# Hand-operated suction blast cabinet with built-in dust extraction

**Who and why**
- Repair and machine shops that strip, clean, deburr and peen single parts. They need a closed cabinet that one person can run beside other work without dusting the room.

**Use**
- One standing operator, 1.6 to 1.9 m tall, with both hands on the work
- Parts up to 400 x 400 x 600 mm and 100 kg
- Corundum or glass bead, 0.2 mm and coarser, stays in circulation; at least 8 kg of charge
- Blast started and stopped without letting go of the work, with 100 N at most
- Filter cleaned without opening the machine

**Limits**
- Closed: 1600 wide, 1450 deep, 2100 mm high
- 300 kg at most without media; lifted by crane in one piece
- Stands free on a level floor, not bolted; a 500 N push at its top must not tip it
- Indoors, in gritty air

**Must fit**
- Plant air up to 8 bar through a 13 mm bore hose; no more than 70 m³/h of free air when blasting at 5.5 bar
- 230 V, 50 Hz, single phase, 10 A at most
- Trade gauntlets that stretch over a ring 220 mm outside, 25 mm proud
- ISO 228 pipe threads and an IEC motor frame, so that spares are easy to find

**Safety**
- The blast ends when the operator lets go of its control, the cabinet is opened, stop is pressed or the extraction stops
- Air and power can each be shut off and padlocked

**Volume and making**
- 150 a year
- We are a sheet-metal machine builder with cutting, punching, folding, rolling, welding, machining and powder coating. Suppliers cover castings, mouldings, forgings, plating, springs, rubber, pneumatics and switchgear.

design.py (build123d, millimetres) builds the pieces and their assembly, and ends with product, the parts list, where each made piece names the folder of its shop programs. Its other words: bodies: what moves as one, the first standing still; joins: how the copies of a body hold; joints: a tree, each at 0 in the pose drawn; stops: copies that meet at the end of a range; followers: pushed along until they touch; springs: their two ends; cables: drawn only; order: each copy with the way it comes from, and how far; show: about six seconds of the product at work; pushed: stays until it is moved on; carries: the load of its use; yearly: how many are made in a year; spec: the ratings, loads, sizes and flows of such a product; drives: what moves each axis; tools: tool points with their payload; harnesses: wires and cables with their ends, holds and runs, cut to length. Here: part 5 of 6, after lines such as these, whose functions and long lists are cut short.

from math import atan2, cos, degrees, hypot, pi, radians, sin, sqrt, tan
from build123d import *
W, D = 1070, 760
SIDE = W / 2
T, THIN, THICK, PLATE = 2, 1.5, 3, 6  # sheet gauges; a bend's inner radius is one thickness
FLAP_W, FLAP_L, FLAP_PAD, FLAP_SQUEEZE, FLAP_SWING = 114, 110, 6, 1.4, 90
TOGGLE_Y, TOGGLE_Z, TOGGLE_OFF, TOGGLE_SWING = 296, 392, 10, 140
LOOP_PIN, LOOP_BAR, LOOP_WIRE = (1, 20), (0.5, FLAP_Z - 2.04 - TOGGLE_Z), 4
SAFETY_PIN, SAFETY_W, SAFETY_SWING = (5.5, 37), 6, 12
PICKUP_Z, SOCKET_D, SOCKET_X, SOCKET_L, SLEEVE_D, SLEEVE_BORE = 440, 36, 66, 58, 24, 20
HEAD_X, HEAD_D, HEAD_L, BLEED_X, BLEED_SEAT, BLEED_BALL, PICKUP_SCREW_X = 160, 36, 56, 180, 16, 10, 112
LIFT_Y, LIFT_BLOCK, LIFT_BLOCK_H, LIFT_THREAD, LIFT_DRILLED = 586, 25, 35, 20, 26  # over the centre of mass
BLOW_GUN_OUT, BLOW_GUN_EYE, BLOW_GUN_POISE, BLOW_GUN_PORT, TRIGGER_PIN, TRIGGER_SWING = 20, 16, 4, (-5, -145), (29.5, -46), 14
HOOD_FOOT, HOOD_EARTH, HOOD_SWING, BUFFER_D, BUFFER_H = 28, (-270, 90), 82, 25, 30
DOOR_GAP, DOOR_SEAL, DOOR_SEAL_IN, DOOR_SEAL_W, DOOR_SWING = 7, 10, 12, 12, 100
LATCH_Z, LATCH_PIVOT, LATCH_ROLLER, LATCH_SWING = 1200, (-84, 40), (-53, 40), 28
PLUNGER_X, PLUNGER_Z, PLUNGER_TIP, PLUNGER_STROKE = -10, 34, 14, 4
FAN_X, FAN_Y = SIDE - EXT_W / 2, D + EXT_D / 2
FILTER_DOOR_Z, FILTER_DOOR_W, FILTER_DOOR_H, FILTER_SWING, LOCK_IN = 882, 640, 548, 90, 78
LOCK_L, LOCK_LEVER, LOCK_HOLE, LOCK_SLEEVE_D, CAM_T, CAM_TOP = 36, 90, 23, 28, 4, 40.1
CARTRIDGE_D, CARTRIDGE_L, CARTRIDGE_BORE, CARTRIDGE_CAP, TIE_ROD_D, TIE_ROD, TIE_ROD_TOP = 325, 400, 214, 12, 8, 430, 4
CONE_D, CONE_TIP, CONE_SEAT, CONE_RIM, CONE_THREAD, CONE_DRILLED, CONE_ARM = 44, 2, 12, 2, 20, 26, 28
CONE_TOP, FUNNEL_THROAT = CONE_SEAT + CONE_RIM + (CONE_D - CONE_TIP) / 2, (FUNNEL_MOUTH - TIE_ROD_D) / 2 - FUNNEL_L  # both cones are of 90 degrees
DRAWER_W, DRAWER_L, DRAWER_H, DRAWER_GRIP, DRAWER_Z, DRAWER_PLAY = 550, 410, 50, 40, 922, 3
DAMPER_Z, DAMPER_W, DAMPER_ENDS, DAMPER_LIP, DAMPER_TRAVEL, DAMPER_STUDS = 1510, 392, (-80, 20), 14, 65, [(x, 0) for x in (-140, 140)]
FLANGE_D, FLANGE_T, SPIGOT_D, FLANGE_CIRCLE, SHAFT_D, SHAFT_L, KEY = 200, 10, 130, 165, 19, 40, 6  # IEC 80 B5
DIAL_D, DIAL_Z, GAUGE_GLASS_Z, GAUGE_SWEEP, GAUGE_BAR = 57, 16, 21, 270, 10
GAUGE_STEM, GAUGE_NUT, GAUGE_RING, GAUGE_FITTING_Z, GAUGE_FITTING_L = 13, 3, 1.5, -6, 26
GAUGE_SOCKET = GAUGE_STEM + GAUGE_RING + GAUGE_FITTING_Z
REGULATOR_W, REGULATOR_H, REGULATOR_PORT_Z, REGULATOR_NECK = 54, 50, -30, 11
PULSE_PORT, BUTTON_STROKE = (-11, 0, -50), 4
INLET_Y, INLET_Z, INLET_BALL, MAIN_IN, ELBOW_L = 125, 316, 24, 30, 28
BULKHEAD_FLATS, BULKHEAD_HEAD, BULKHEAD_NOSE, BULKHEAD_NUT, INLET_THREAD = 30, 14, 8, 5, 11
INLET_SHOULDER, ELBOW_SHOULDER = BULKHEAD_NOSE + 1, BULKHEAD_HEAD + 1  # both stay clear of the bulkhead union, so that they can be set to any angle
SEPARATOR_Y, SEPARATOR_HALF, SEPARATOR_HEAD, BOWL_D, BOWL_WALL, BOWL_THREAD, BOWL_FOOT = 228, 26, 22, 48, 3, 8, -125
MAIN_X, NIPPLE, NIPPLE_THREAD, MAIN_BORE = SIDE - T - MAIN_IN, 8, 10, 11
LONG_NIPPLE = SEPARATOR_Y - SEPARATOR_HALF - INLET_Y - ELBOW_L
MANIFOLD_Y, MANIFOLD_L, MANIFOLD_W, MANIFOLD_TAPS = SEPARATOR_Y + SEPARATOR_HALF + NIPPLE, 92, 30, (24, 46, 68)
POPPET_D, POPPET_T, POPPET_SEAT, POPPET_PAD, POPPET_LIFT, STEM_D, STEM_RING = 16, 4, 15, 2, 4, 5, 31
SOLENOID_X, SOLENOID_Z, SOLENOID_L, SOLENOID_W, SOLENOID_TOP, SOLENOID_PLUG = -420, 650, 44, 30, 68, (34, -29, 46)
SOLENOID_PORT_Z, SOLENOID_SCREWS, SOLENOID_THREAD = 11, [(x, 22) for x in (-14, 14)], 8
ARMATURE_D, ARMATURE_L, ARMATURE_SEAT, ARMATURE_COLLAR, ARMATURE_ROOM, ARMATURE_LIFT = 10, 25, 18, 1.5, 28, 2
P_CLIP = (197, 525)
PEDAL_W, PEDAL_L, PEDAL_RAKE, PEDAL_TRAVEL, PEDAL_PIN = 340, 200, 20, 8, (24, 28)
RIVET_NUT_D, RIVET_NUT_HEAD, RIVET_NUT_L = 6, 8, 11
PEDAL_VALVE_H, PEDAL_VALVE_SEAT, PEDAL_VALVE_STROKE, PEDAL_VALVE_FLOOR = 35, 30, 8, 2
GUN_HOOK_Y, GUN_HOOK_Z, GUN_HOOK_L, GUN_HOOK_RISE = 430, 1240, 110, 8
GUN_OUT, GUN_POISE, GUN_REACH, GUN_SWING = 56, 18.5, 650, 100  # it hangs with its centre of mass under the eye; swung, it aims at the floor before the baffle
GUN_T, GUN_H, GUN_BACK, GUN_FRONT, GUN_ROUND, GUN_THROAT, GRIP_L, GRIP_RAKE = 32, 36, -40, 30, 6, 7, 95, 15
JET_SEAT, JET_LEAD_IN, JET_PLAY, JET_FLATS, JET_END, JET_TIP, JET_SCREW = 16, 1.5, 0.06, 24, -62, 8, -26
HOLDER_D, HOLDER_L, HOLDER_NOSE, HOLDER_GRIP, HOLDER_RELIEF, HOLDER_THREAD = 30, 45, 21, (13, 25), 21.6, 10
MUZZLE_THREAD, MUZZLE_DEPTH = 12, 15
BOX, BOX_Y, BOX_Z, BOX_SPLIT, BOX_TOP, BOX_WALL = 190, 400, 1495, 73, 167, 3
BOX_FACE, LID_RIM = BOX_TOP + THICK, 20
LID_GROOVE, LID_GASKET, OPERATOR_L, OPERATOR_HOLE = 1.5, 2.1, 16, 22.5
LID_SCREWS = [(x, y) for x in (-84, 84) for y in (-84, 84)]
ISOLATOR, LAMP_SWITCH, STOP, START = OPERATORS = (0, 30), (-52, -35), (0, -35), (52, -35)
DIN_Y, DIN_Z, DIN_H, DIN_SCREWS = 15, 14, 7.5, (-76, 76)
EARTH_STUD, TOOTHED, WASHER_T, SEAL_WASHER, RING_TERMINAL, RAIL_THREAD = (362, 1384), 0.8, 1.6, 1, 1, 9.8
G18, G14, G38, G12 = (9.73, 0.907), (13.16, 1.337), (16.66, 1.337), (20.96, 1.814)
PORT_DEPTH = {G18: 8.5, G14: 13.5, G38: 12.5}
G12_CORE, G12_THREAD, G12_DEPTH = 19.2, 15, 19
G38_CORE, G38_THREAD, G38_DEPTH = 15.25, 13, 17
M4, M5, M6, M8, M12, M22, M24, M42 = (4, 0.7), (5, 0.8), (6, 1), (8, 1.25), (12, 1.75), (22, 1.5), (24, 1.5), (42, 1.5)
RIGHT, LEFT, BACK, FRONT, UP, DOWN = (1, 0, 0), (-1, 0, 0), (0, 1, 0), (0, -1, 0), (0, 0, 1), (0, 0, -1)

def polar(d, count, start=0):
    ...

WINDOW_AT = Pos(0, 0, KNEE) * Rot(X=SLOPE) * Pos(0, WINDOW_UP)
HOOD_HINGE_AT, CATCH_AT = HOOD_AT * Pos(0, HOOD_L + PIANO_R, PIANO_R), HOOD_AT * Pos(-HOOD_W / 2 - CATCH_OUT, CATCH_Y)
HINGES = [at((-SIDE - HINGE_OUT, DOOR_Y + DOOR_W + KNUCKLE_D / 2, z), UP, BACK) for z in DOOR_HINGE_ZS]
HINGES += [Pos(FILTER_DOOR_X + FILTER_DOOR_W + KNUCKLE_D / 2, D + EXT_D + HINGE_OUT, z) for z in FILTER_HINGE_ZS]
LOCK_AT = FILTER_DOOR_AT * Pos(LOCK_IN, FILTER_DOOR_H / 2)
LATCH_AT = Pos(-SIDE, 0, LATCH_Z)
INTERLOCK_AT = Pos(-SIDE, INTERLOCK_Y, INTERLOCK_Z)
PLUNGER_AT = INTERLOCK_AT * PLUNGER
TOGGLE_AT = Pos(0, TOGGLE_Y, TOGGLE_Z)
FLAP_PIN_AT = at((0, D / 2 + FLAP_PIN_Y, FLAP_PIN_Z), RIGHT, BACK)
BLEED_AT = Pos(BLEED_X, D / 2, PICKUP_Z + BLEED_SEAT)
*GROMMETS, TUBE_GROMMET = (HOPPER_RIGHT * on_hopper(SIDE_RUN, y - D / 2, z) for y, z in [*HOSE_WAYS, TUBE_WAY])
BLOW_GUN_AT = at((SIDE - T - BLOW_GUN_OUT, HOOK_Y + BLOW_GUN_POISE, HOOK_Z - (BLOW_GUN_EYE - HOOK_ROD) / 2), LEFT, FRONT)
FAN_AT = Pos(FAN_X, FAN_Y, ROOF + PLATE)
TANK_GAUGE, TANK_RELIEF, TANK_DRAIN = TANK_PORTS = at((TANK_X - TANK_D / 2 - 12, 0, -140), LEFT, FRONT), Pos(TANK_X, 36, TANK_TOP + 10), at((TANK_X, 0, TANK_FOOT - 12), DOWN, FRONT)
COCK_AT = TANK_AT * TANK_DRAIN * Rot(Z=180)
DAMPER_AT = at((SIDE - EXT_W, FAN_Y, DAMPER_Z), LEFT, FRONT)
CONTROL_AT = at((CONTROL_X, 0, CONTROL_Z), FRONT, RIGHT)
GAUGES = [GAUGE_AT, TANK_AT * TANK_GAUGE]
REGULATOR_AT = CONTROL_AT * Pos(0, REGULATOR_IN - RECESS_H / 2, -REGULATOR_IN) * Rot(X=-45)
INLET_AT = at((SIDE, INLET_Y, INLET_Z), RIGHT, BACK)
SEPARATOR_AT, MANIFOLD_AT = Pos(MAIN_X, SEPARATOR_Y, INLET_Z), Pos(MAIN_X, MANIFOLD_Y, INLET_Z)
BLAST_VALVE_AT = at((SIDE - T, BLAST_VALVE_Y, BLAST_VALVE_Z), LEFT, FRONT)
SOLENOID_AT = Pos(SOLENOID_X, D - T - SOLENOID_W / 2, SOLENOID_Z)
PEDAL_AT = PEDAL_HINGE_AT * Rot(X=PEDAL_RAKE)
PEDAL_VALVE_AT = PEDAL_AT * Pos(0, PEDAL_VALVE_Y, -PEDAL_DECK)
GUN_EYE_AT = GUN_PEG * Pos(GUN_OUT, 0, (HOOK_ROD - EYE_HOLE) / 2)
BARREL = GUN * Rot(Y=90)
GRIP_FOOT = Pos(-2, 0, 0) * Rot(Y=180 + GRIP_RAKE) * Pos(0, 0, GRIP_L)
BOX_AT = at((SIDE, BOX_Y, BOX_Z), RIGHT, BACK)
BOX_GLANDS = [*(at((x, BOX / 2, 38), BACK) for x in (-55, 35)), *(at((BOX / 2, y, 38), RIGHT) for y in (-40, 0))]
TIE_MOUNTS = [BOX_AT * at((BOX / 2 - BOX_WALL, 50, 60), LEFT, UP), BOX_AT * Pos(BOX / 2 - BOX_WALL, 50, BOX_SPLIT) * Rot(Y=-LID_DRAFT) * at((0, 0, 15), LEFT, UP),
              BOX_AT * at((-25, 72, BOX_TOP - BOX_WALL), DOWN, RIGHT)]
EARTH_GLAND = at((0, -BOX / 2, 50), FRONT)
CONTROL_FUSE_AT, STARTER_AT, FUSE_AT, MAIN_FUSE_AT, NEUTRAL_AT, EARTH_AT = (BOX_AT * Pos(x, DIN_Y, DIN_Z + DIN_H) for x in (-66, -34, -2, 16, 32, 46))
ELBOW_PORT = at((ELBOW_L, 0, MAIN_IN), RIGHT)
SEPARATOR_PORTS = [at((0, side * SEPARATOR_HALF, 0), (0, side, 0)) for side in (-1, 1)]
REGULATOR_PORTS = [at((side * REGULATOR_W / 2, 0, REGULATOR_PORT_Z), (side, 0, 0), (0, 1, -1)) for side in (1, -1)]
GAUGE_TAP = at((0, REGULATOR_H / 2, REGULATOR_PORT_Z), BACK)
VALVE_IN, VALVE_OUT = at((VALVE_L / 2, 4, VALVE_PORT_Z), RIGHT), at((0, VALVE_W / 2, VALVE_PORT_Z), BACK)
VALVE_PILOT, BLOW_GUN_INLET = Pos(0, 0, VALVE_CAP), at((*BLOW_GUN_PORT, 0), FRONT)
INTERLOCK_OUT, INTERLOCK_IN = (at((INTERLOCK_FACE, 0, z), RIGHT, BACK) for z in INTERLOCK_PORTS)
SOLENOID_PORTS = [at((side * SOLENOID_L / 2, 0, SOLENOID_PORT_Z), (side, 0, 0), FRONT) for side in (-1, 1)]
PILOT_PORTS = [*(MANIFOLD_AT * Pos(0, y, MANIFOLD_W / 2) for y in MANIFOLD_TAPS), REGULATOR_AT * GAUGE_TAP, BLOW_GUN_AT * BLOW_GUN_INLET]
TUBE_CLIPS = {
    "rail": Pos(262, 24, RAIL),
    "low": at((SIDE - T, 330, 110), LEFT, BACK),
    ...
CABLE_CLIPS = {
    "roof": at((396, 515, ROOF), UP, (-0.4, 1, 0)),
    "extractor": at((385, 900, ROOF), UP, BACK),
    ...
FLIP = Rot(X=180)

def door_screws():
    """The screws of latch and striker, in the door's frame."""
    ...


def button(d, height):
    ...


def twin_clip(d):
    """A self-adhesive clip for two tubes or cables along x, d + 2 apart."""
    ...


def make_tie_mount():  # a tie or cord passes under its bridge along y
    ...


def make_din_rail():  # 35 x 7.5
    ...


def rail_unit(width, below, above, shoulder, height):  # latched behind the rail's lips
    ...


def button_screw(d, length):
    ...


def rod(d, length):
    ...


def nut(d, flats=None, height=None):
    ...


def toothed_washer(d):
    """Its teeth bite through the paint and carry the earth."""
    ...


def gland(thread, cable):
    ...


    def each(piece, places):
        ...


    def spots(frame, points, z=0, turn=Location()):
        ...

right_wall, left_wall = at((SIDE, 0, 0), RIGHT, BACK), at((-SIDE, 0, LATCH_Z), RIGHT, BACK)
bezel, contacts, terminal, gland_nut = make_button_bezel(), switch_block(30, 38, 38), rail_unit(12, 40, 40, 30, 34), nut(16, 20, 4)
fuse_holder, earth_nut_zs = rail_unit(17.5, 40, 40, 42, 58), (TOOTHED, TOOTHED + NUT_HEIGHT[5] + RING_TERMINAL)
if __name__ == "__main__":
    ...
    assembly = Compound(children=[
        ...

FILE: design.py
        BOX_AT * Pos(*START, BOX_FACE) * button(23, 19),  # Start button-1
        *each(contacts, spots(BOX_AT, [LAMP_SWITCH, START], BOX_TOP - BOX_WALL)),  # Make contact
        BOX_AT * Pos(*STOP, BOX_TOP - BOX_WALL) * contacts,  # Break contact-1
        BOX_AT * Pos(0, DIN_Y, DIN_Z) * make_din_rail(),  # DIN rail-1
        *each(button_screw(4, 10), spots(BOX_AT, [(x, DIN_Y) for x in DIN_SCREWS], DIN_Z + 1)),  # Rail screw
        STARTER_AT * rail_unit(45, 72, 40, 52, 76),  # Motor starter-1
        FUSE_AT * fuse_holder,  # Lamp fuse-1
        MAIN_FUSE_AT * fuse_holder,  # Main fuse-1
        CONTROL_FUSE_AT * fuse_holder,  # Control fuse-1
        NEUTRAL_AT * terminal,  # Neutral terminal-1
        EARTH_AT * terminal,  # Earth terminal-1
        *each(make_tie_mount(), TIE_MOUNTS),  # Tie mount
        *each(gland(16, 8), [BOX_AT * place for place in BOX_GLANDS]),  # Box gland
        *each(gland_nut, [BOX_AT * place * Pos(0, 0, -BOX_WALL) * FLIP for place in BOX_GLANDS]),  # Box gland nut
        BOX_AT * EARTH_GLAND * gland(12, 4.4),  # Earth gland-1
        BOX_AT * EARTH_GLAND * Pos(0, 0, -BOX_WALL) * FLIP * nut(12, 15, 4),  # Earth gland nut-1
        right_wall * Pos(*EARTH_STUD, -T) * rod(5, 15),  # Earth stud-1
        right_wall * Pos(*EARTH_STUD) * toothed_washer(5),  # Earth washer-1
        *each(nut(5), [right_wall * Pos(*EARTH_STUD, z) for z in earth_nut_zs]),  # Earth nut
        *each(twin_clip(8), CABLE_CLIPS.values()),  # Cable clip
    ])


# The product

GREY, ZINC, BLACK, RED, PALE = "#d4d1cc paint", "zinc steel", "black plastic", "#b5201c plastic", "#d6d4cf plastic"
S235, DC01, ALU = "mild steel S235", "steel DC01", "aluminium 6061-T6"


def made(names, material=S235, finish=GREY, **more):
    return {name: {"folder": name.lower().replace(" ", "_"), "material": material, "finish": finish, **more} for name in names.split(", ")}


def bought(names, what, material=None, finish=None, grams=None, **more):
    finish = finish or ("stainless steel" if what.startswith(("ISO7380", "ISO4762")) else None)
    words = {"bought": what, "material": material, "finish": finish, "grams": grams, **more}
    return {name: {key: value for key, value in words.items() if value} for name in names.split(", ")}


def female(size, start, way, length, male=False):
    return {"male": male, "d": size[0], "pitch": size[1], "from": start, "to": Vector(start) + Vector(way) * length}


def male(size, start, way, length):
    return female(size, start, way, length, True)


def port_threads(size, *places):
    return [female(size, place.position, heading(place, DOWN), PORT_DEPTH[size]) for place in places]


def nipple_threads(length):
    return [male(G38, ZERO, DOWN, NIPPLE_THREAD), male(G38, (0, 0, length), UP, NIPPLE_THREAD)]


def copies(names):
    """'Lamp*2, Hood, Hinge pin-3' stands for Lamp-1, Lamp-2, Hood-1 and Hinge pin-3."""
    out = []
    for name, _, count in (entry.partition("*") for entry in names.split(", ")):
        out += [name] if name[0] == "@" or name[-1].isdigit() else [f"{name}-{k + 1}" for k in range(int(count or 1))]
    return out


def join(kind, these, those):
    return [[a, b, kind] for a in copies(these) for b in copies(those)]


def put(names, way=UP, travel=40, **more):
    return {"put": copies(names), "from": way, "travel": travel, **more}


def lead(names, *path):
    return {"put": copies(names), "path": path}


def under(names, place, way=LEFT, travel=40):
    """Brought in through the knee space, below the hopper."""
    off = Vector(place) + Vector(way) * travel
    middle = Vector(200 if off.X > 0 else -250, max(off.Y, 150), 240)
    return lead(names, Vector(way) * travel, middle - off, (0, -middle.Y - 150, 0))


def within(names, place, way, travel=30):
    """Brought in through the door opening."""
    off, middle = Vector(place) + Vector(way) * travel, Vector(place[0], 300, 1200)
    return lead(names, Vector(way) * travel, middle - off, (-W, 0, 0))


def group(name, first, *steps):
    return {"group": name, "steps": [{"put": copies(first)}, *steps]}


def point(frame, x=0, y=0, z=0):
    return (frame * Pos(x, y, z)).position


def heading(frame, way=UP):
    return point(frame, *way) - frame.position


def hinge(name, place, axis, travel=None, on="frame", **more):
    return {"name": name, "type": "hinge", "on": on, "moves": name, "at": place, "axis": axis, **({"range": travel} if travel else {}), **more}


def slide(name, place, axis, travel, **more):
    return {**hinge(name, place, axis, travel, **more), "type": "slide"}


def spring(copy, body, frame, low, high):
    return {"copy": copy, "from": ["frame", point(frame, z=low)], "to": [body, point(frame, z=high)]}


ZERO = (0, 0, 0)
DOOR_VALVE, PEDAL_VALVE = "3/2 plunger valve G1/8 with silencer, spring return, 10 bar", "3/2 plunger valve, push-in 6, spring return, 10 bar"
BLAST_VALVE, PULSE_TANK = "2/2 air-piloted poppet valve G3/8, normally closed, 10 bar", "pulse tank 4 l with remote-piloted diaphragm valve, 10 bar"
SEPARATOR, BOX_LID = "water separator G3/8 with wall bracket, 10 bar", "deep enclosure lid IP65 190 x 190 x 94"
SOLENOID, INLET_VALVE = "3/2 solenoid valve G1/8, normally closed, 230 V 8 W, with plug, 10 bar", "lockable venting ball valve G3/8 with hose tail 13, 14 bar"
REGULATOR, FILTER_LOCK = "relieving pressure regulator G3/8 with back flow, 0.5-8.5 bar", "quarter-turn lock with lever handle 90, grip 34"
PIECES = {
    **made("Right leg, Left leg, Side angle, Rear angle, Tail side, Tail rail, Tail strut, Trough, Trough end, Front rail, Trough front"),
    **made("Hopper plate, Hopper right, Hopper left, Neck, Drain flap, Flap knuckle, Flap lug, Toggle bracket"),
    **made("Pickup socket", threads=[female(M6, (0, -SOCKET_D / 2, PICKUP_SCREW_X - SOCKET_X), BACK, (SOCKET_D - SLEEVE_D) / 2)]),
    **made("Front shell, Right wall, Left wall, Back wall, Baffle, Ledge, Bearer, Cross bearer, Port ring, Window panel, Baffle cheek, Port guard, Gun hook"),
    **made("Lifting block", threads=[female(M12, ZERO, DOWN, LIFT_THREAD)]),
    **made("Sieve ledge, Door stile, Door jamb, Filter door stile, Filter door lug, Right chute, Left chute, Exhaust baffle, Inner baffle, Blow gun hook"),
    **made("Hinge lug, Hinge pin, Hinge knuckle, Control bezel, Control recess, Control cheek, Pedal tread, Pedal stop"),
    **made("Pedal base, Window bar, Lock jamb, Lock sleeve, Centring lug, Pulse nozzle, Pipe cap, Pipe stay"),
    **made("Pulse cone", threads=[female(M8, (0, 0, FUNNEL_THROAT), UP, CONE_THREAD)]),
    **made("Latch bar", threads=[female(M5, (x, y, 0), UP, PLATE) for x, y in door_screws()]),
    **made("Extractor shell, Extractor bottom, Extractor top, Filter plate, Fan deck, Fan inlet, Scroll, Scroll tongue, Drawer runner, Blow pipe"),
    **made("Motor plate, Impeller hub, Impeller disc, Impeller blade, Impeller shroud"),
    **made("Hood, Hood right end, Hood left end, Door tray, Door skin, Filter door tray, Filter door skin, Dust drawer, Drawer side", DC01),
    **made("Work floor, Left floor, Floor hatch, Hatch rib, Sieve, Sieve handle, Window spacer, Door striker, Pickup tube, Hood catch, Damper", finish=ZINC),
    **made("Rod spider", finish=ZINC, threads=[female(M8, ZERO, UP, PLATE)]),
    **made("Pickup sleeve", finish="blackened steel"),
    **made("Pickup head", finish="blackened steel", threads=[female(G12, (0, 0, HEAD_L), DOWN, G12_THREAD), female(G14, (0, BLEED_SEAT, BLEED_X - HEAD_X), FRONT, 6)]),
    **made("Flap pad, Door liner, Pedal mat", "rubber NR", "black rubber"),
    **made("Window seal, Door seal, Filter door seal", "foam", "black rubber"),
    **made("Window shield", "PET", "clear"),
    **made("Switch plate", "acetal (POM)", BLACK),
    **made("Hinge washer", "brass C260", "brass"),
    **made("Pedal spring", "spring steel", ZINC),
    **made("Manifold", ALU, "aluminium", threads=[female(G38, ZERO, BACK, G38_THREAD), female(G38, (0, MANIFOLD_L, 0), FRONT, G38_THREAD),
                                                  *(female(G18, (0, y, MANIFOLD_W / 2), DOWN, 8) for y in MANIFOLD_TAPS)]),
    **made("Gun body", ALU, "aluminium", threads=[female(M24, (GUN_FRONT, 0, 0), LEFT, MUZZLE_THREAD), female(G12, GRIP_FOOT.position, heading(GRIP_FOOT, DOWN), G12_THREAD),
                                                  female(M6, (JET_SCREW, 0, GUN_H / 2), DOWN, (GUN_H - JET_SEAT) / 2)]),
    **made("Air jet", "steel C45", "blackened steel", threads=[female(G38, (0, 0, JET_END), UP, G38_THREAD)]),
    **made("Nozzle holder", "acetal (POM)", BLACK, threads=[male(M24, ZERO, UP, HOLDER_THREAD)]),

    **bought("Toggle base, Toggle lever, Toggle loop, Toggle catch", "weld-on toggle latch with wire loop and safety catch, 1 kN", DC01, ZINC),
    **bought("Bleed valve, Drain cock", "mini ball valve G1/4", "brass CW617N", "blackened steel", 40, threads=[male(G14, ZERO, DOWN, 6)]),
    **bought("Bleed lever, Drain cock lever", "mini ball valve G1/4", "PA6", RED, 6),
    **bought("Hose grommet", "grommet 20 x 30 x 2", "rubber EPDM", "black rubber"),
    **bought("Notch trim", "round-backed edge protector for sheet 6, 250 long", "rubber EPDM", "black rubber"),
    **bought("Tube grommet", "grommet 6 x 12 x 2", "rubber EPDM", "black rubber"),
    **bought("Blow gun", "blow gun G1/8 with safety nozzle and hanging eye, 10 bar", "acetal (POM)", "#1560b0 plastic", 105, threads=port_threads(G18, BLOW_GUN_INLET)),
    **bought("Blow gun trigger", "blow gun G1/8 with safety nozzle and hanging eye, 10 bar", "acetal (POM)", BLACK, 8),
    **bought("Right gauntlet", "blast gauntlet 610, right, cuff 220", "rubber NR", "black rubber"),
    **bought("Left gauntlet", "blast gauntlet 610, left, cuff 220", "rubber NR", "black rubber"),
    **bought("Gauntlet clip", "worm drive hose clip 210-230 x 9", "stainless steel 304", "stainless steel", 55),
    **bought("Window rubber", "glazing rubber H 2/4, 2140 long", "rubber EPDM", "black rubber"),
    **bought("Lamp rubber", "glazing rubber H 2/4, silicone, 1200 long", "silicone", "black rubber"),
    **bought("Window pane", "toughened glass 794 x 292 x 4", "glass", "clear", 2310),
    **bought("Lamp pane", "toughened glass 472 x 142 x 4", "glass", "clear", 660),
    **bought("Lamp", "halogen floodlight lamp 230 V 150 W R7s with stirrup", "aluminium A380", "black paint", 650, inside="chrome"),
    **bought("Lamp bulb", "halogen floodlight lamp 230 V 150 W R7s with stirrup", "quartz glass", "clear", 8),
    **bought("Lamp glass", "halogen floodlight lamp 230 V 150 W R7s with stirrup", "glass", "clear", 210),
    **bought("Lamp gasket", "halogen floodlight lamp 230 V 150 W R7s with stirrup", "silicone", BLACK, 15),
    **bought("Hood buffer", "self-adhesive rubber buffer 25 x 30", "rubber EPDM", "black rubber"),
    **bought("Latch body", "slam latch with pull handle", "zinc", "chrome", 190),
    **bought("Latch handle", "slam latch with pull handle", "zinc", "chrome", 230),
    **bought("Latch keeper", "roller keeper for slam latch", "zinc", "chrome", 200),
    **bought("Door valve", DOOR_VALVE, ALU, "aluminium", 210, threads=port_threads(G18, INTERLOCK_IN, INTERLOCK_OUT)),
    **bought("Door valve plunger", DOOR_VALVE, "stainless steel 420", "stainless steel"),
    **bought("Door valve spring", DOOR_VALVE, "stainless spring steel 301", "stainless steel"),
    **bought("Door valve wiper", DOOR_VALVE, "rubber NBR", "black rubber"),
    **bought("Cartridge", "pleated dust filter cartridge 325 x 400, 8 m2, with gasket", "PET", "white plastic", 3100),
    **bought("Cartridge gasket", "pleated dust filter cartridge 325 x 400, 8 m2, with gasket", "foam", "black rubber"),
    **bought("Tie rod seal", "rubber washer 8 x 16 x 3", "rubber EPDM", "black rubber"),
    **bought("Pulse tank", PULSE_TANK, ALU, "aluminium", 2300, threads=port_threads(G14, *TANK_PORTS)),
    **bought("Pulse diaphragm", PULSE_TANK, "rubber NBR", "black rubber"),
    **bought("Pulse hose", "braided air hose 25 x 5, 75 long, 20 bar", "rubber NBR", "black rubber"),
    **bought("Pulse hose clip", "worm drive hose clip 25-40 x 9", "stainless steel 304", "stainless steel", 20),
    **bought("Safety valve", "safety valve G1/4, set to 10 bar", "brass CW617N", "brass", 45, threads=[male(G14, ZERO, DOWN, 9)]),
    **bought("Lock body", FILTER_LOCK, "zinc", "chrome", 55, threads=[male(M22, (0, 0, 4), UP, 32)]),
    **bought("Lock handle", FILTER_LOCK, "zinc", "black paint", 60, threads=[female(M5, (0, 0, CAM_TOP - 0.2), DOWN, 12)]),
    **bought("Lock nut", "lock nut M22x1.5", S235, ZINC, threads=[female(M22, ZERO, UP, 5)]),
    **bought("Lock cam", "cranked cam 40, square 8", S235, ZINC),
    **bought("Motor case", "motor IEC 80 B5 230 V 750 W 2800 rpm", "aluminium A380", "#17406b paint", 9700),
    **bought("Motor shaft", "motor IEC 80 B5 230 V 750 W 2800 rpm", "steel C45", "steel", 315, threads=[female(M6, (0, 0, -SHAFT_L), UP, 18)]),
    **bought("Key", "parallel key DIN6885 A 6x6x32", "steel C45", "steel"),
    **bought("Hub washer", "shaft end washer 6.4 x 30 x 3", S235, ZINC),
    **bought("Gauge case", "pressure gauge 63, 0-10 bar, G1/4 rear", "stainless steel 304", "chrome", 95, threads=[male(G14, ZERO, DOWN, GAUGE_STEM)]),
    **bought("Gauge dial", "pressure gauge 63, 0-10 bar, G1/4 rear", "aluminium 5052-H32", "white paint", 6),
    **bought("Gauge needle", "pressure gauge 63, 0-10 bar, G1/4 rear", "aluminium 5052-H32", "black paint", 0.3),
    **bought("Gauge glass", "pressure gauge 63, 0-10 bar, G1/4 rear", "PC", "clear", 6),
    **bought("Gauge fitting", "push-in fitting 6, G1/4 female", "brass CW617N", "nickel", 24, threads=[female(G14, ZERO, UP, GAUGE_SOCKET)]),
    **bought("Gauge nut", "lock nut G1/4", "brass CW617N", "nickel", threads=[female(G14, ZERO, UP, GAUGE_NUT)]),
    **bought("Gauge washer", "gauge sealing washer G1/4, 5 x 11 x 1.5", "copper", "copper"),
    **bought("Regulator", REGULATOR, "aluminium A380", "aluminium", 400,
             threads=[male(M42, (0, 0, -T), UP, T + REGULATOR_NECK), *port_threads(G38, *REGULATOR_PORTS), *port_threads(G18, GAUGE_TAP)]),
    **bought("Regulator knob", REGULATOR, "acetal (POM)", BLACK, 30),
    **bought("Regulator nut", "panel nut M42x1.5", "acetal (POM)", BLACK, threads=[female(M42, ZERO, UP, 9)]),
    **bought("Pulse bezel", "22 mm mushroom push button, spring return", "PA6", BLACK, 12, threads=[male(M22, ZERO, DOWN, OPERATOR_L)]),
    **bought("Pulse button", "22 mm mushroom push button, spring return", "PA6", BLACK, 10),
    **bought("Pulse button valve", "3/2 panel valve, push-in 6, 10 bar", "PA6-GF30", "dark grey plastic", 45, threads=[female(M22, ZERO, DOWN, OPERATOR_L)]),
    **bought("Inlet valve", INLET_VALVE, "brass CW617N", "brass", 130, threads=[male(G38, (0, 0, INLET_SHOULDER), DOWN, INLET_THREAD)]),
    **bought("Inlet lever", INLET_VALVE, "stainless steel 304", "#1560b0 plastic", 35),
    **bought("Bulkhead union", "bulkhead union G3/8 female, M24x1.5", "brass CW617N", "nickel",
             threads=[male(M24, (0, 0, -T), UP, T + BULKHEAD_NOSE), female(G38, (0, 0, BULKHEAD_NOSE), DOWN, BULKHEAD_NOSE + T + BULKHEAD_HEAD)]),
    **bought("Bulkhead nut", "lock nut M24x1.5", "brass CW617N", "nickel", threads=[female(M24, ZERO, UP, BULKHEAD_NUT)]),
    **bought("Inlet elbow", "elbow G3/8, male and female", "brass CW617N", "nickel", 90,
             threads=[male(G38, (0, 0, ELBOW_SHOULDER), DOWN, INLET_THREAD), *port_threads(G38, ELBOW_PORT)]),
    **bought("Long nipple", "long hexagon nipple G3/8", "brass CW617N", "brass", threads=nipple_threads(LONG_NIPPLE)),
    **bought("Separator", SEPARATOR, "aluminium A380", "aluminium", 380, threads=[*port_threads(G38, *SEPARATOR_PORTS), male(M42, (0, 0, -SEPARATOR_HEAD), DOWN, BOWL_THREAD)]),
    **bought("Separator bowl", SEPARATOR, "PC", "clear", 55, threads=[female(M42, (0, 0, -SEPARATOR_HEAD), DOWN, BOWL_THREAD + 2)]),
    **bought("Nipple", "hexagon nipple G3/8", "brass CW617N", "brass", threads=nipple_threads(NIPPLE)),
    **bought("Blast valve", BLAST_VALVE, ALU, "aluminium", 650, threads=[*port_threads(G38, VALVE_IN, VALVE_OUT), *port_threads(G18, VALVE_PILOT)]),
    **bought("Poppet", BLAST_VALVE, "brass CW617N", "brass"),
    **bought("Poppet pad, Stem ring, Piston ring", BLAST_VALVE, "rubber NBR", "black rubber"),
    **bought("Poppet spring", BLAST_VALVE, "stainless spring steel 301", "stainless steel"),
    **bought("Solenoid valve", SOLENOID, ALU, "black paint", 260,
             threads=[*port_threads(G18, *SOLENOID_PORTS), *(female(M4, (x, SOLENOID_W / 2, z), FRONT, SOLENOID_THREAD) for x, z in SOLENOID_SCREWS)]),
    **bought("Solenoid armature", SOLENOID, "stainless steel 420", "stainless steel"),
    **bought("Armature spring", SOLENOID, "stainless spring steel 301", "stainless steel"),
    **bought("Main fitting", "push-in fitting 12, G3/8", "brass CW617N", "nickel", 38, threads=[male(G38, ZERO, DOWN, 9)]),
    **bought("Main elbow", "push-in swivel elbow 12, G3/8", "brass CW617N", "nickel", 55, threads=[male(G38, ZERO, DOWN, 9)]),
    **bought("Pilot fitting", "push-in fitting 6, G1/8", "brass CW617N", "nickel", 11, threads=[male(G18, ZERO, DOWN, 6)]),
    **bought("Pilot elbow", "push-in swivel elbow 6, G1/8", "brass CW617N", "nickel", 17, threads=[male(G18, ZERO, DOWN, 6)]),
    **bought("Air hose end", "screw-together hose end 13, G3/8 swivel", S235, ZINC, 70, threads=[male(G38, ZERO, DOWN, 11)]),
    **bought("Media hose end", "screw-together hose end 13, G1/2 swivel", S235, ZINC, 80, threads=[male(G12, ZERO, DOWN, 11)]),
    **bought("P clip", "P-clip 12", "PA6", BLACK),
    **bought("Tube clip", "self-adhesive twin tube clip 6", "PA6", BLACK),
    **bought("Cable clip", "self-adhesive twin cable clip 8", "PA6", BLACK),
    **bought("Tie mount", "self-adhesive cable tie mount 19 x 19", "PA6 V0", "white plastic"),
    **bought("Rail leaf, Tread leaf, Roof leaf, Hood leaf", "piano hinge 40 x 1.5, 330 long", DC01, GREY),
    **bought("Pedal valve", PEDAL_VALVE, ALU, "aluminium", 140),
    **bought("Pedal valve plunger", PEDAL_VALVE, "stainless steel 420", "stainless steel", 9),
    **bought("Pedal valve spring", PEDAL_VALVE, "stainless spring steel 301", "stainless steel"),
    **bought("Nozzle", "boron carbide blast nozzle 8 x 55", "ceramic SiC", "dark grey plastic", 18),
    **bought("Box base", "enclosure base IP65 190 x 190 x 70", "PC V0", PALE,
             threads=[*(female(M4, (x, y, BOX_SPLIT), DOWN, 14) for x, y in LID_SCREWS), *(female(M4, (x, DIN_Y, DIN_Z), DOWN, RAIL_THREAD) for x in DIN_SCREWS)]),
    **bought("Box lid", BOX_LID, "PC V0", PALE),
    **bought("Box gasket", BOX_LID, "foam", "black rubber"),
    **bought("Isolator plate", "padlockable rotary switch handle 66", "PC V0", "#e0b020 plastic", 35, threads=[male(M22, ZERO, DOWN, OPERATOR_L)]),
    **bought("Isolator knob", "padlockable rotary switch handle 66", "PC V0", RED, 20),
    **bought("Isolator", "2-pole isolator switch 230 V 20 A", "PA6-GF30 V0", "dark grey plastic", 90, threads=[female(M22, ZERO, DOWN, 15)]),
    **bought("Lamp switch bezel", "22 mm selector switch head, 2 positions", "PA6", BLACK, 12, threads=[male(M22, ZERO, DOWN, OPERATOR_L)]),
    **bought("Lamp switch knob", "22 mm selector switch head, 2 positions", "PA6", BLACK, 8),
    **bought("Stop bezel", "22 mm latching emergency stop button", "PA6", "#e0b020 plastic", 12, threads=[male(M22, ZERO, DOWN, OPERATOR_L)]),
    **bought("Stop button", "22 mm latching emergency stop button", "PA6", RED, 18),
    **bought("Start bezel", "22 mm push button, spring return", "PA6", BLACK, 12, threads=[male(M22, ZERO, DOWN, OPERATOR_L)]),
    **bought("Start button", "22 mm push button, spring return", "PA6", "#1d6b3c plastic", 6),
    **bought("Make contact", "switch contact block NO 230 V 6 A", "PA6-GF30 V0", "dark grey plastic", 25, threads=[female(M22, ZERO, DOWN, 15)]),
    **bought("Break contact", "switch contact block NC 230 V 6 A", "PA6-GF30 V0", "dark grey plastic", 25, threads=[female(M22, ZERO, DOWN, 15)]),
    **bought("DIN rail", "DIN rail 35 x 7.5, 168 long", "galvanised steel DX51D", ZINC),
    **bought("Motor starter", "contactor 230 V 9 A, 3 poles and 1 NO, with overload relay 4-6 A", "PA6-GF30 V0", "dark grey plastic", 460),
    **bought("Main fuse", "rail fuse holder 10 x 38 with fuse 230 V 10 A gG", "PA6 V0", "white plastic", 60),
    **bought("Lamp fuse, Control fuse", "rail fuse holder 10 x 38 with fuse 230 V 2 A", "PA6 V0", "white plastic", 60),
    **bought("Neutral terminal", "rail terminal 2.5 mm2, 6 ways", "PA6 V0", "#2a5caa plastic", 22),
    **bought("Earth terminal", "rail earth terminal 4 mm2, 6 ways", "PA6 V0", "#7fae2e plastic", 30),
    **bought("Box gland, Hood gland", "GLAND M16", finish=PALE),
    **bought("Earth gland", "GLAND M12", finish=PALE),
    **bought("Box gland nut, Hood gland nut", "gland lock nut M16x1.5", "PA6", PALE, threads=[female((16, 1.5), ZERO, UP, 4)]),
    **bought("Earth gland nut", "gland lock nut M12x1.5", "PA6", PALE, threads=[female((12, 1.5), ZERO, UP, 4)]),

    **bought("Rivet nut", "countersunk blind rivet nut M4", S235, ZINC, threads=[female(M4, ZERO, DOWN, RIVET_NUT_L)]),
    **bought("Box washer", "bonded sealing washer M5 x 12", "stainless steel 304", "stainless steel"),
    **bought("Hood screw, Solenoid screw", "ISO7380 M4x8"),
    **bought("Rail screw", "ISO7380 M4x10"),
    **bought("Pedal hinge screw", "ISO7380 M4x12"),
    **bought("Latch screw, Striker screw, Lock screw", "ISO7380 M5x10"),
    **bought("Lamp screw, Keeper screw", "ISO7380 M5x12"),
    **bought("P clip screw", "ISO7380 M6x10"),
    **bought("Separator screw", "ISO7380 M6x12"),
    **bought("Pedal stop screw", "ISO7380 M6x20"),
    **bought("Blast valve screw", "ISO7380 M6x50"),
    **bought("Lid screw", "ISO4762 M4x30"),
    **bought("Door valve screw, Pedal valve screw", "ISO4762 M4x35"),
    **bought("Hub bolt, Striker bolt", "ISO4017 M6x20"),
    **bought("Flap bolt", "ISO4017 M6x55"),
    **bought("Flange bolt", "ISO4017 M10x30"),
    **bought("Pickup set screw", "ISO4026 M6x6"),
    **bought("Jet set screw", "ISO4026 M6x10"),
    **bought("Lamp nut, Earth nut, Hood earth nut", "ISO4032 M5"),
    **bought("Striker nut", "ISO4032 M6"),
    **bought("Spider nut", "ISO4032 M8"),
    **bought("Door valve nut", "ISO10511 M4"),
    **bought("Bezel nut, Box nut", "ISO7040 M5"),
    **bought("Flap nut, Tank nut, Motor plate nut, Separator nut, Blast valve nut, Catch nut", "ISO7040 M6"),
    **bought("Flange nut", "ISO7040 M10"),
    **bought("P clip nut", "DIN1587 M6"),
    **bought("Window nut", "DIN1587 M8"),
    **bought("Cartridge wing nut, Damper wing nut", "DIN315 M8"),
    **bought("Catch washer", "ISO7089 M6"),
    **bought("Window washer, Cartridge washer, Damper washer", "ISO7089 M8"),
    **bought("Hook collar", "ISO7089 M8", finish=GREY),  # leaves room for a gloved hand between the gun and the wall
    **bought("Earth washer, Hood earth washer, Lamp washer", "toothed lock washer DIN6797 A M5", "spring steel", ZINC),
    **bought("Motor plate washer", "toothed lock washer DIN6797 A M6", "spring steel", ZINC),
    **bought("Flange washer", "toothed lock washer DIN6797 A M10", "spring steel", ZINC),
    **bought("Hood clinch nut, Pedal valve nut", "CLINCH M4"),
    **bought("Keeper clinch nut", "CLINCH M5"),
    **bought("Tread clinch nut", "CLINCH M6"),
    **bought("Bezel stud", "STUD M5x12", finish=GREY),  # their heads are coated over with the bezel, their threads capped
    **bought("Earth stud, Hood earth stud", "STUD M5x15"),
    **bought("Box stud", "STUD M5x18"),
    **bought("Tank stud, Catch stud", "STUD M6x15"),
    **bought("Motor plate stud", "STUD M6x18"),
    **bought("Tread stud", "STUD M10x15"),
    **bought("Base stud", "STUD M10x20"),
    **bought("Window stud, Damper stud", "STUD M8x22"),
    **bought("Tie rod", f"ROD M8x{TIE_ROD}"),
    **bought("Jet O-ring", "ORING 12x2"),
}

BODIES = {
    "frame": "Right leg",
    "fan": "Motor shaft, Key, Impeller hub, Impeller disc, Impeller blade*8, Impeller shroud, Hub washer, Hub bolt",
    "door": "Door tray, Door stile-1, Door skin, Door seal, Door liner, Latch bar, Hinge knuckle*2, Latch body, Latch screw*4, Door striker, Striker screw*2, "
            "Striker bolt, Striker nut*2",
    "latch": "Latch handle",
    "interlock": "Door valve plunger",
    "pedal": "Pedal tread, Pedal mat, Tread leaf, Tread clinch nut, Pedal stop screw, Tread stud*2",
    "pedal valve": "Pedal valve plunger",
    "gun": "Gun body, Air jet, Jet O-ring, Jet set screw, Nozzle, Nozzle holder, Air hose end-2, Media hose end-2",
    "blow trigger": "Blow gun trigger",
    "air inlet": "Inlet lever",
    "regulator": "Regulator knob",
    "gauge": "Gauge needle-1",
    "tank gauge": "Gauge needle-2",
    "drain cock": "Drain cock lever",
    "solenoid": "Solenoid armature",
    "damper": "Damper",
    "hood": "Hood, Hood right end, Hood left end, Hood leaf, Hood clinch nut*4, Hood screw*4, Lamp*2, Lamp bulb*2, Lamp glass*2, Lamp gasket*2, Lamp screw*4, "
            "Lamp washer*4, Lamp nut*4, Hood earth stud, Hood earth washer, Hood earth nut*2, Hood gland, Hood gland nut",
    "hood catch": "Hood catch",
    "blast valve": "Poppet, Poppet pad, Piston ring",
    "pulse": "Pulse button",
    "bleed": "Bleed lever",
    "drain": "Drain flap, Flap pad, Flap knuckle",
    "toggle": "Toggle lever",
    "toggle loop": "Toggle loop",
    "toggle catch": "Toggle catch",
    "filter door": "Filter door tray, Filter door stile-1, Filter door skin, Filter door seal, Hinge knuckle-3, Hinge knuckle-4, Lock sleeve, Lock body, Lock nut",
    "filter lock": "Lock handle, Lock cam, Lock screw",
    "drawer": "Dust drawer, Drawer side*2",
    "isolator": "Isolator knob",
    "lamp switch": "Lamp switch knob",
    "stop": "Stop button",
    "start": "Start button",
}

JOINS = [
    # MIG; the seams of hopper, chamber, extractor and drawer are dust-tight
    *join("weld", "Front rail, Hopper plate*2, Front shell, Back wall", "Right leg, Left leg"),
    *join("weld", "Side angle-1, Tail side-1, Tail strut-1, Hopper right, Right wall", "Right leg"),
    *join("weld", "Side angle-2, Tail side-2, Tail strut-2, Hopper left, Left wall, Trough, Trough front, Trough end", "Left leg"),
    *join("weld", "Side angle*2", "Rear angle"),
    *join("weld", "Tail rail, Tail strut-1", "Tail side-1"),
    *join("weld", "Tail rail, Tail strut-2", "Tail side-2"),
    *join("weld", "Trough front, Trough end", "Trough"),
    *join("weld", "Hopper plate*2, Neck", "Hopper right, Hopper left"),
    *join("weld", "Hopper plate*2, Flap lug*2, Toggle bracket", "Neck"),
    *join("weld", "Hopper plate-1, Toggle base", "Toggle bracket"),  # the latch is masked in coating
    *join("weld", "Pickup socket", "Hopper right"),
    *join("weld", "Flap knuckle", "Drain flap"),
    *join("weld", "Right wall, Left wall, Back wall, Hopper plate-1, Ledge-1, Port ring*2", "Front shell"),
    *join("weld", "Right wall, Left wall, Hopper plate-2, Ledge-2, Baffle, Exhaust baffle, Inner baffle, Baffle cheek, Port guard*2, Extractor shell, Extractor bottom, Filter plate, Fan deck", "Back wall"),
    *join("weld", "Bearer*4", "Ledge*2"),
    *join("weld", "Cross bearer-1", "Bearer-1, Bearer-2"),
    *join("weld", "Cross bearer-2, Cross bearer-3", "Bearer-3, Bearer-4"),
    *join("weld", "Hatch rib-1", "Floor hatch-1"),  # stitch welds on the webs
    *join("weld", "Hatch rib-2", "Floor hatch-2"),
    *join("weld", "Exhaust baffle, Inner baffle", "Baffle cheek, Right wall"),
    *join("weld", "Extractor bottom, Extractor top, Filter plate, Fan deck, Blow pipe, Filter door lug*2", "Extractor shell"),
    *join("weld", "Extractor top", "Front shell"),
    *join("weld", "Fan inlet, Scroll, Scroll tongue", "Fan deck"),
    *join("weld", "Scroll", "Extractor top"),  # through the impeller's opening
    *join("weld", "Hopper right", "Right wall"),
    *join("weld", "Hopper left", "Left wall"),
    *join("weld", "Drawer runner*2", "Extractor bottom"),
    *join("weld", "Drawer side*2", "Dust drawer"),
    *join("weld", "Centring lug*4", "Filter plate, Pulse cone"),
    *join("weld", "Pipe stay*2", "Filter plate, Blow pipe"),
    *join("weld", "Pulse nozzle, Pipe cap", "Blow pipe"),
    *join("weld", "Window bar*2", "Window panel"),
    *join("weld", "Latch bar", "Door tray"),
    *join("weld", "Right chute, Left chute", "Extractor shell, Back wall"),
    *join("weld", "Sieve handle", "Sieve"),
    *join("weld", "Gun hook, Blow gun hook", "Right wall"),
    *join("weld", "Hook collar", "Gun hook"),
    *join("weld", "Sieve ledge-1", "Hopper right"),
    *join("weld", "Sieve ledge-2", "Hopper left"),
    *join("weld", "Lifting block-1", "Front shell, Right wall, Back wall"),
    *join("weld", "Lifting block-2", "Front shell, Left wall, Back wall"),
    *join("weld", "Door stile-1", "Door tray, Door skin"),  # stitch and plug welds
    *join("weld", "Door jamb", "Left wall, Back wall, Ledge-2, Lifting block-2"),
    *join("weld", "Filter door stile-1", "Filter door tray, Filter door skin"),
    *join("weld", "Filter door stile-2, Lock jamb", "Extractor shell, Filter plate, Extractor bottom"),
    *join("weld", "Hinge lug*2", "Left wall, Back wall"),
    *([pin, lug, "weld"] for pin, lug in zip(copies("Hinge pin*4"), copies("Hinge lug*2, Filter door lug*2"))),
    *join("weld", "Door skin, Hinge knuckle*2", "Door tray"),
    *join("weld", "Filter door skin, Lock sleeve, Hinge knuckle-3, Hinge knuckle-4", "Filter door tray"),
    *join("weld", "Hood right end, Hood left end", "Hood"),
    *join("weld", "Control cheek*2", "Control recess, Control bezel"),
    *join("weld", "Impeller hub, Impeller blade*8", "Impeller disc"),
    *join("weld", "Impeller blade*8", "Impeller shroud"),
    *join("weld", "Front rail, Pedal stop", "Pedal base"),
    *join("weld", "Tread leaf", "Pedal tread"),  # spot welds
    *join("weld", "Roof leaf", "Front shell"),
    # Self-clinching studs and nuts; their heads and the metal that flows into their grooves are left out
    *join("press", "Window stud*4, Catch stud", "Front shell"),
    *join("press", "Box stud*4, Earth stud", "Right wall"),
    *join("press", "Keeper clinch nut*2", "Left wall"),
    *join("press", "Hood earth stud, Hood clinch nut*4", "Hood"),
    *join("press", "Tank stud*4, Damper stud*2", "Extractor shell"),
    *join("press", "Motor plate stud*6", "Extractor top"),
    *join("press", "Bezel stud*4", "Control bezel"),
    *join("press", "Base stud*2, Pedal valve nut*2", "Pedal base"),
    *join("press", "Tread stud*2, Tread clinch nut", "Pedal tread"),
    # Other fits
    *join("crimp", "Rivet nut*4", "Front rail"),  # upset behind the wall with a setting tool
    *join("press", "Right gauntlet", "Port ring-1"),  # the cuffs are stretched over the rings, and drawn at that size
    *join("press", "Left gauntlet", "Port ring-2"),
    *join("press", "Pulse hose", "Blow pipe, Pulse tank"),  # stretched over pipe and tail likewise
    *join("press", "Gauge glass-1, Gauge dial-1", "Gauge case-1"),
    *join("press", "Gauge glass-2, Gauge dial-2", "Gauge case-2"),
    # Thread locker
    *join("glue", "Hub bolt", "Motor shaft"),
    *join("glue", "Jet set screw", "Gun body"),  # a weak grade, which also seals its hole
    *join("glue", "Cartridge wing nut", "Tie rod"),  # so that the rod turns with it, and comes out with the cartridge
    *join("glue", "Lock screw", "Lock handle"),
    *join("glue", "Keeper screw-1", "Keeper clinch nut-1"),
    *join("glue", "Keeper screw-2", "Keeper clinch nut-2"),
    *join("glue", "Latch screw*4, Striker screw*2", "Latch bar"),
    *([screw, insert, "glue"] for screw, insert in zip(copies("Pedal hinge screw*4"), copies("Rivet nut*4"))),
    # Anaerobic pipe sealant seals the parallel threads and holds each at the angle it is set to; push-in fittings bring their own seals
    *join("glue", "Inlet valve, Inlet elbow", "Bulkhead union"),
    *join("glue", "Long nipple", "Inlet elbow, Separator"),
    *join("glue", "Nipple", "Separator, Manifold"),
    *join("glue", "Safety valve, Drain cock, Gauge case-2", "Pulse tank"),
    *join("glue", "Air hose end-1", "Blast valve"),
    *join("glue", "Air hose end-2", "Air jet"),
    *join("glue", "Bleed valve, Media hose end-1", "Pickup head"),
    *join("glue", "Media hose end-2", "Gun body"),
    # Adhesives and tapes
    *join("glue", "Pickup tube, Pickup sleeve", "Pickup head"),  # retaining compound
    *join("glue", "Flap pad", "Drain flap"),
    *join("glue", "Notch trim-1", "Work floor-1"),
    *join("glue", "Notch trim-2", "Work floor-2"),
    *join("glue", "Pedal mat", "Pedal tread"),
    *join("glue", "Door seal, Door liner", "Door skin"),
    *join("glue", "Filter door seal", "Filter door skin"),
    *join("glue", "Window seal", "Window panel"),
    *join("glue", "Window shield, Cable clip-1, Cable clip-6", "Front shell"),
    *join("glue", "Hood buffer*2, Cable clip-2, Cable clip-3", "Extractor top"),
    *join("glue", "Cable clip-4", "Right wall"),
    *join("glue", "Cable clip-5, Cable clip-7, Cable clip-8, Cable clip-9, Cable clip-10", "Extractor shell"),
    *join("glue", "Tie mount-1", "Box base"),
    *join("glue", "Tie mount-2, Tie mount-3", "Box lid"),
    *join("glue", "Tube clip-1", "Front rail"),
    *join("glue", "Tube clip-2, Tube clip-3, Tube clip-4", "Right leg"),
    *join("glue", "Tube clip-5, Tube clip-6, Tube clip-9, Tube clip-10", "Hopper plate-2"),
    *join("glue", "Tube clip-7, Tube clip-8", "Left leg"),
    *join("glue", "Tube clip-11", "Back wall"),
    *join("glue", "Tube clip-12", "Pedal base"),
    # Clips, catches and what lies loose
    *join("clamp", "Gauntlet clip-1", "Right gauntlet"),
    *join("clamp", "Gauntlet clip-2", "Left gauntlet"),
    *join("clamp", "Pulse hose clip*2", "Pulse hose"),
    *join("snap", "Control fuse, Motor starter, Lamp fuse, Main fuse, Neutral terminal, Earth terminal", "DIN rail"),
    *join("rests", "Left floor*2", "Bearer-1, Bearer-2"),
    *join("rests", "Floor hatch*2", "Bearer-2, Bearer-3"),
    *join("rests", "Work floor*2", "Bearer-3, Bearer-4"),
    *join("rests", "Sieve", "Sieve ledge*2"),
    *join("rests", "Blow gun", "Blow gun hook"),
]

PEDAL_UP, WINDOW_OUT, PANEL_OUT, MUZZLE, OFF_HOOK = heading(PEDAL_AT), heading(WINDOW_AT), heading(REGULATOR_AT), heading(BARREL), heading(GUN_EYE_AT, RIGHT)
JOINTS = [
    hinge("fan", FAN_AT.position, DOWN),
    hinge("door", HINGES[0].position, DOWN, [0, DOOR_SWING], after={"latch": LATCH_SWING}, holds_by=copies("Latch handle, Latch keeper")),  # once open, it lifts off its pins
    hinge("latch", point(LATCH_AT, *LATCH_PIVOT), UP, [0, LATCH_SWING], on="door", holds_by=copies("Latch handle, Latch body")),
    slide("interlock", PLUNGER_AT.position, LEFT, [0, PLUNGER_STROKE]),
    slide("solenoid", SOLENOID_AT.position, UP, [0, ARMATURE_LIFT]),
    hinge("pedal", PEDAL_AT.position, LEFT, [0, PEDAL_TRAVEL]),
    slide("pedal valve", PEDAL_VALVE_AT.position, -PEDAL_UP, [0, PEDAL_VALVE_STROKE]),
    slide("blast valve", BLAST_VALVE_AT.position, RIGHT, [0, POPPET_LIFT], holds_by="load"),

    # Off its hook the gun is free in the hand
    {**hinge("gun", GUN_EYE_AT.position, OFF_HOOK, {"slide": [0, GUN_REACH], "turn": [0, GUN_SWING]}, comes_out=True, holds_by="hand"), "type": "turn-slide"},
    hinge("blow trigger", point(BLOW_GUN_AT, *TRIGGER_PIN), RIGHT, [0, TRIGGER_SWING], holds_by=copies("Blow gun trigger, Blow gun")),
    hinge("air inlet", point(INLET_AT, z=INLET_BALL), FRONT, [0, 90], holds_by=copies("Inlet lever, Inlet valve")),
    hinge("regulator", REGULATOR_AT.position, -PANEL_OUT, holds_by=copies("Regulator knob, Regulator")),  # its several turns end inside the unit
    *(hinge(name, gauge.position, heading(gauge, DOWN), [0, GAUGE_SWEEP], holds_by="load") for name, gauge in zip(("gauge", "tank gauge"), GAUGES)),
    hinge("drain cock", point(COCK_AT, z=BLEED_BALL), heading(COCK_AT, BACK), [0, 90], holds_by=copies("Drain cock lever, Drain cock")),
    slide("damper", DAMPER_AT.position, UP, [0, DAMPER_TRAVEL], holds_by=copies("Damper, Extractor shell")),
    hinge("hood catch", CATCH_AT.position, UP, holds_by=copies("Hood catch, Catch washer")),
    hinge("hood", HOOD_HINGE_AT.position, LEFT, [0, HOOD_SWING], after={"hood catch": 90}),
    slide("pulse", CONTROL_AT.position, BACK, [0, BUTTON_STROKE]),
    hinge("bleed", point(BLEED_AT, z=BLEED_BALL), FRONT, [0, 90], holds_by=copies("Bleed lever, Bleed valve")),
    hinge("toggle catch", point(TOGGLE_AT, 0, *SAFETY_PIN), RIGHT, [0, SAFETY_SWING], holds_by=copies("Toggle catch, Toggle base")),
    hinge("toggle", TOGGLE_AT.position, RIGHT, [0, TOGGLE_SWING], after={"toggle catch": SAFETY_SWING}, holds_by=copies("Toggle lever, Toggle catch")),
    hinge("toggle loop", point(TOGGLE_AT, 0, *LOOP_PIN), LEFT, [0, 170], on="toggle", holds_by="hand"),
    hinge("drain", FLAP_PIN_AT.position, RIGHT, [0, FLAP_SWING], after={"toggle catch": SAFETY_SWING, "toggle": TOGGLE_SWING, "toggle loop": 170},
          holds_by=copies("Toggle loop, Drain flap")),
    hinge("filter door", HINGES[2].position, DOWN, [0, FILTER_SWING], after={"filter lock": 90}, lifts_off=True, holds_by=copies("Lock cam, Extractor shell")),
    hinge("filter lock", LOCK_AT.position, FRONT, [0, 90], on="filter door", holds_by=copies("Lock handle, Lock body")),
    slide("drawer", (FAN_X, FAN_Y, DRAWER_Z), BACK, [0, DRAWER_L + 20], after={"filter lock": 90, "filter door": FILTER_SWING}, comes_out=True, lifts_off=True),
    hinge("isolator", point(BOX_AT, *ISOLATOR, BOX_FACE), LEFT, [0, 90], holds_by=copies("Isolator knob, Isolator plate")),
    hinge("lamp switch", point(BOX_AT, *LAMP_SWITCH, BOX_FACE), LEFT, [0, 90], holds_by=copies("Lamp switch knob, Lamp switch bezel")),
    slide("stop", point(BOX_AT, *STOP, BOX_FACE), LEFT, [0, BUTTON_STROKE]),
    slide("start", point(BOX_AT, *START, BOX_FACE), LEFT, [0, BUTTON_STROKE]),
]

ORDER = [
    # The weldment, which is coated whole; studs and clinch nuts are pressed into the single sheets first, and capped or plugged for the coat
    {"put": copies("Right leg")},
    put("Side angle-1", UP, 900), put("Rear angle", LEFT, 260), put("Front rail", LEFT), put("Left leg", UP, 80), put("Side angle-2", UP, 900),
    put("Tail side*2", BACK), put("Tail rail", BACK), put("Tail strut*2", (0, 1, 1), 300),
    group("pedal base", "Pedal base", put("Base stud*2, Pedal valve nut*2", -PEDAL_UP), put("Pedal stop", BACK)),
    put("@pedal base", DOWN, 100),
    group("hopper", "Neck", put("Hopper plate-1", FRONT), put("Hopper plate-2", BACK), put("Hopper right", RIGHT, 600), put("Hopper left", LEFT, 600),
          put("Sieve ledge*2", UP, 400), put("Pickup socket", RIGHT, 500), put("Flap lug*2", DOWN), put("Toggle bracket", DOWN, 100),
          put("Toggle base, Toggle lever, Toggle loop, Toggle catch", FRONT, 320)),
    put("@hopper", UP, 520),
    group("right wall", "Right wall", put("Box stud*4, Earth stud", LEFT)), group("front shell", "Front shell", put("Window stud*4", -WINDOW_OUT), put("Catch stud", DOWN)),
    put("Back wall", BACK), put("@right wall", RIGHT), put("@front shell", (0, -1, 1), 200),
    put("Ledge*2", LEFT, 1100), lead("Bearer*4", (0, 0, 40), (-1100, 0, 0)), lead("Cross bearer*3", (0, 0, 40), (-1100, 0, 0)),
    put("Inner baffle", LEFT, 1100), put("Exhaust baffle", LEFT, 1100), put("Baffle cheek", LEFT, 400), put("Baffle", LEFT, 400),
    put("Lifting block*2", LEFT, 1100), put("Gun hook, Blow gun hook", LEFT, 1100), lead("Hook collar", OFF_HOOK * GUN_HOOK_L, (-W, 0, 0)), put("Door jamb", LEFT),
    group("left wall", "Left wall", put("Keeper clinch nut*2", RIGHT)),
    put("@left wall", LEFT), put("Port ring*2", FRONT), put("Trough", LEFT), put("Trough front, Trough end", LEFT, 120),
    group("extractor shell", "Extractor shell", put("Tank stud*4, Damper stud*2", RIGHT)),
    put("@extractor shell", BACK),
    group("filter plate", "Filter plate", *(lead(f"Centring lug-{k + 1}", (-x, -y, 0), (0, 0, -40)) for k, (x, y) in enumerate(polar(60, 4, 45))),
          put("Pulse cone"), put("Pipe stay*2")),
    group("blow pipe", "Blow pipe", put("Pulse nozzle", DOWN), put("Pipe cap", RIGHT)),
    put("@filter plate", UP, 280), lead("@blow pipe", (50, 0, 0), (0, 0, 230)), lead("Port guard*2", (0, 0, -430), (0, 440, 0)),
    group("fan deck", "Fan deck", put("Fan inlet"), put("Scroll"), put("Scroll tongue", UP, 100)),
    group("extractor top", "Extractor top", put("Motor plate stud*6", DOWN)),
    put("@fan deck", UP, 110), put("@extractor top"),
    lead("Filter door stile-2, Lock jamb", (0, 0, -560), (0, 60, 0)), lead("Right chute, Left chute", (0, 0, -240), (0, 440, 0)),
    group("dust floor", "Extractor bottom", put("Drawer runner*2")),
    lead("@dust floor", (0, 0, -80), (0, 440, 0)),
    put("Hinge lug*2", LEFT, 120), put("Filter door lug*2", BACK), put("Hinge pin*4"), put("Roof leaf, Hood leaf"),

    # Drain and pickup
    group("flap", "Drain flap", put("Flap knuckle"), put("Flap pad")),
    put("@flap", DOWN, 60, aside={"Toggle loop-1": (0, -30, 0)}), put("Flap bolt", RIGHT, 70), put("Flap nut", LEFT),
    group("pickup", "Pickup head", put("Pickup tube", LEFT, 60), put("Pickup sleeve", LEFT, 200), put("Bleed valve, Bleed lever"), put("Media hose end-1", RIGHT)),
    put("@pickup", RIGHT, 140), put("Pickup set screw", DOWN), put("Hose grommet*2, Tube grommet", heading(GROMMETS[0])),

    # Air controls and pedal
    group("separator", "Separator, Separator bowl", put("Long nipple", FRONT), put("Inlet elbow", FRONT), put("Bulkhead union", RIGHT), put("Nipple", BACK),
          put("Manifold", BACK), put("Main fitting-1", BACK), put("Pilot fitting*3")),
    under("@separator", SEPARATOR_AT.position), put("Separator screw*2", RIGHT), under("Separator nut*2", point(SEPARATOR_AT, z=-51)),
    put("Bulkhead nut", RIGHT), put("Inlet valve, Inlet lever", RIGHT),
    group("blast valve", "Blast valve, Poppet, Poppet pad, Stem ring, Piston ring, Poppet spring",
          put("Main fitting-2", FRONT), put("Pilot elbow-3", LEFT), put("Air hose end-1")),
    under("@blast valve", BLAST_VALVE_AT.position), put("Blast valve screw*2", RIGHT, 60), under("Blast valve nut*2", BLAST_VALVE_AT.position),
    group("bezel", "Control bezel", put("Bezel stud*4", FRONT)),
    group("controls", "Control recess", put("Control cheek-1", RIGHT), put("Control cheek-2", LEFT), put("@bezel", FRONT),
          put("Gauge case, Gauge dial, Gauge needle, Gauge glass", PANEL_OUT, 90), put("Gauge nut", -PANEL_OUT), put("Gauge washer", -PANEL_OUT), put("Gauge fitting", -PANEL_OUT),
          put("Pulse bezel, Pulse button", FRONT), put("Pulse button valve", BACK, 80)),
    put("@controls", FRONT, 90), lead("Bezel nut*4", (0, 40, 0), (0, 90, -120), (-250, 0, -60), (0, 0, -60), (0, -250, 0)),
    group("regulator", "Regulator, Regulator knob", put("Main elbow-1", RIGHT), put("Main elbow-2", LEFT), put("Pilot fitting-4", heading(PILOT_PORTS[3]))),
    put("@regulator", -PANEL_OUT, 55), put("Regulator nut", PANEL_OUT, 90),
    under("P clip", (SIDE, *P_CLIP)), under("P clip screw", (SIDE, *P_CLIP)), put("P clip nut", RIGHT),
    put("Door valve, Door valve plunger, Door valve spring, Door valve wiper", LEFT, 120), put("Door valve screw*2", FRONT), lead("Door valve nut*2", (0, 15, 0), (0, 0, 40)),
    under("Pilot elbow*2", INTERLOCK_AT.position, RIGHT, 10),
    group("solenoid", "Solenoid valve, Solenoid armature, Armature spring", put("Pilot elbow-4", LEFT), put("Pilot elbow-5", RIGHT)),
    lead("@solenoid", (0, -40, -200), (200, 0, 0), (0, 500, 0)), put("Solenoid screw*2", BACK),
    put("Pedal valve, Pedal valve plunger, Pedal valve spring", PEDAL_UP), put("Pedal valve screw*2", PEDAL_UP),
    put("Pedal spring*2", PEDAL_UP), put("Rivet nut*4"),
    group("tread", "Pedal tread", put("Rail leaf, Tread leaf", -PEDAL_UP), put("Tread stud*2", PEDAL_UP), put("Tread clinch nut", heading(PEDAL_AT, FRONT)),
          put("Pedal mat", PEDAL_UP)),
    *(under(f"Tube clip-{k + 1}", place.position, heading(place), 20) if abs(place.position.X) > SIDE - 2 * T else put(f"Tube clip-{k + 1}", heading(place), 150 if name == "pedal" else 20)
      for k, (name, place) in enumerate(TUBE_CLIPS.items())),
    put("@tread", PEDAL_UP, 60), put("Pedal hinge screw*4"), put("Pedal stop screw", heading(PEDAL_AT, BACK)),

    # Chamber
    within("Window shield", tuple(WINDOW_AT.position), -WINDOW_OUT),
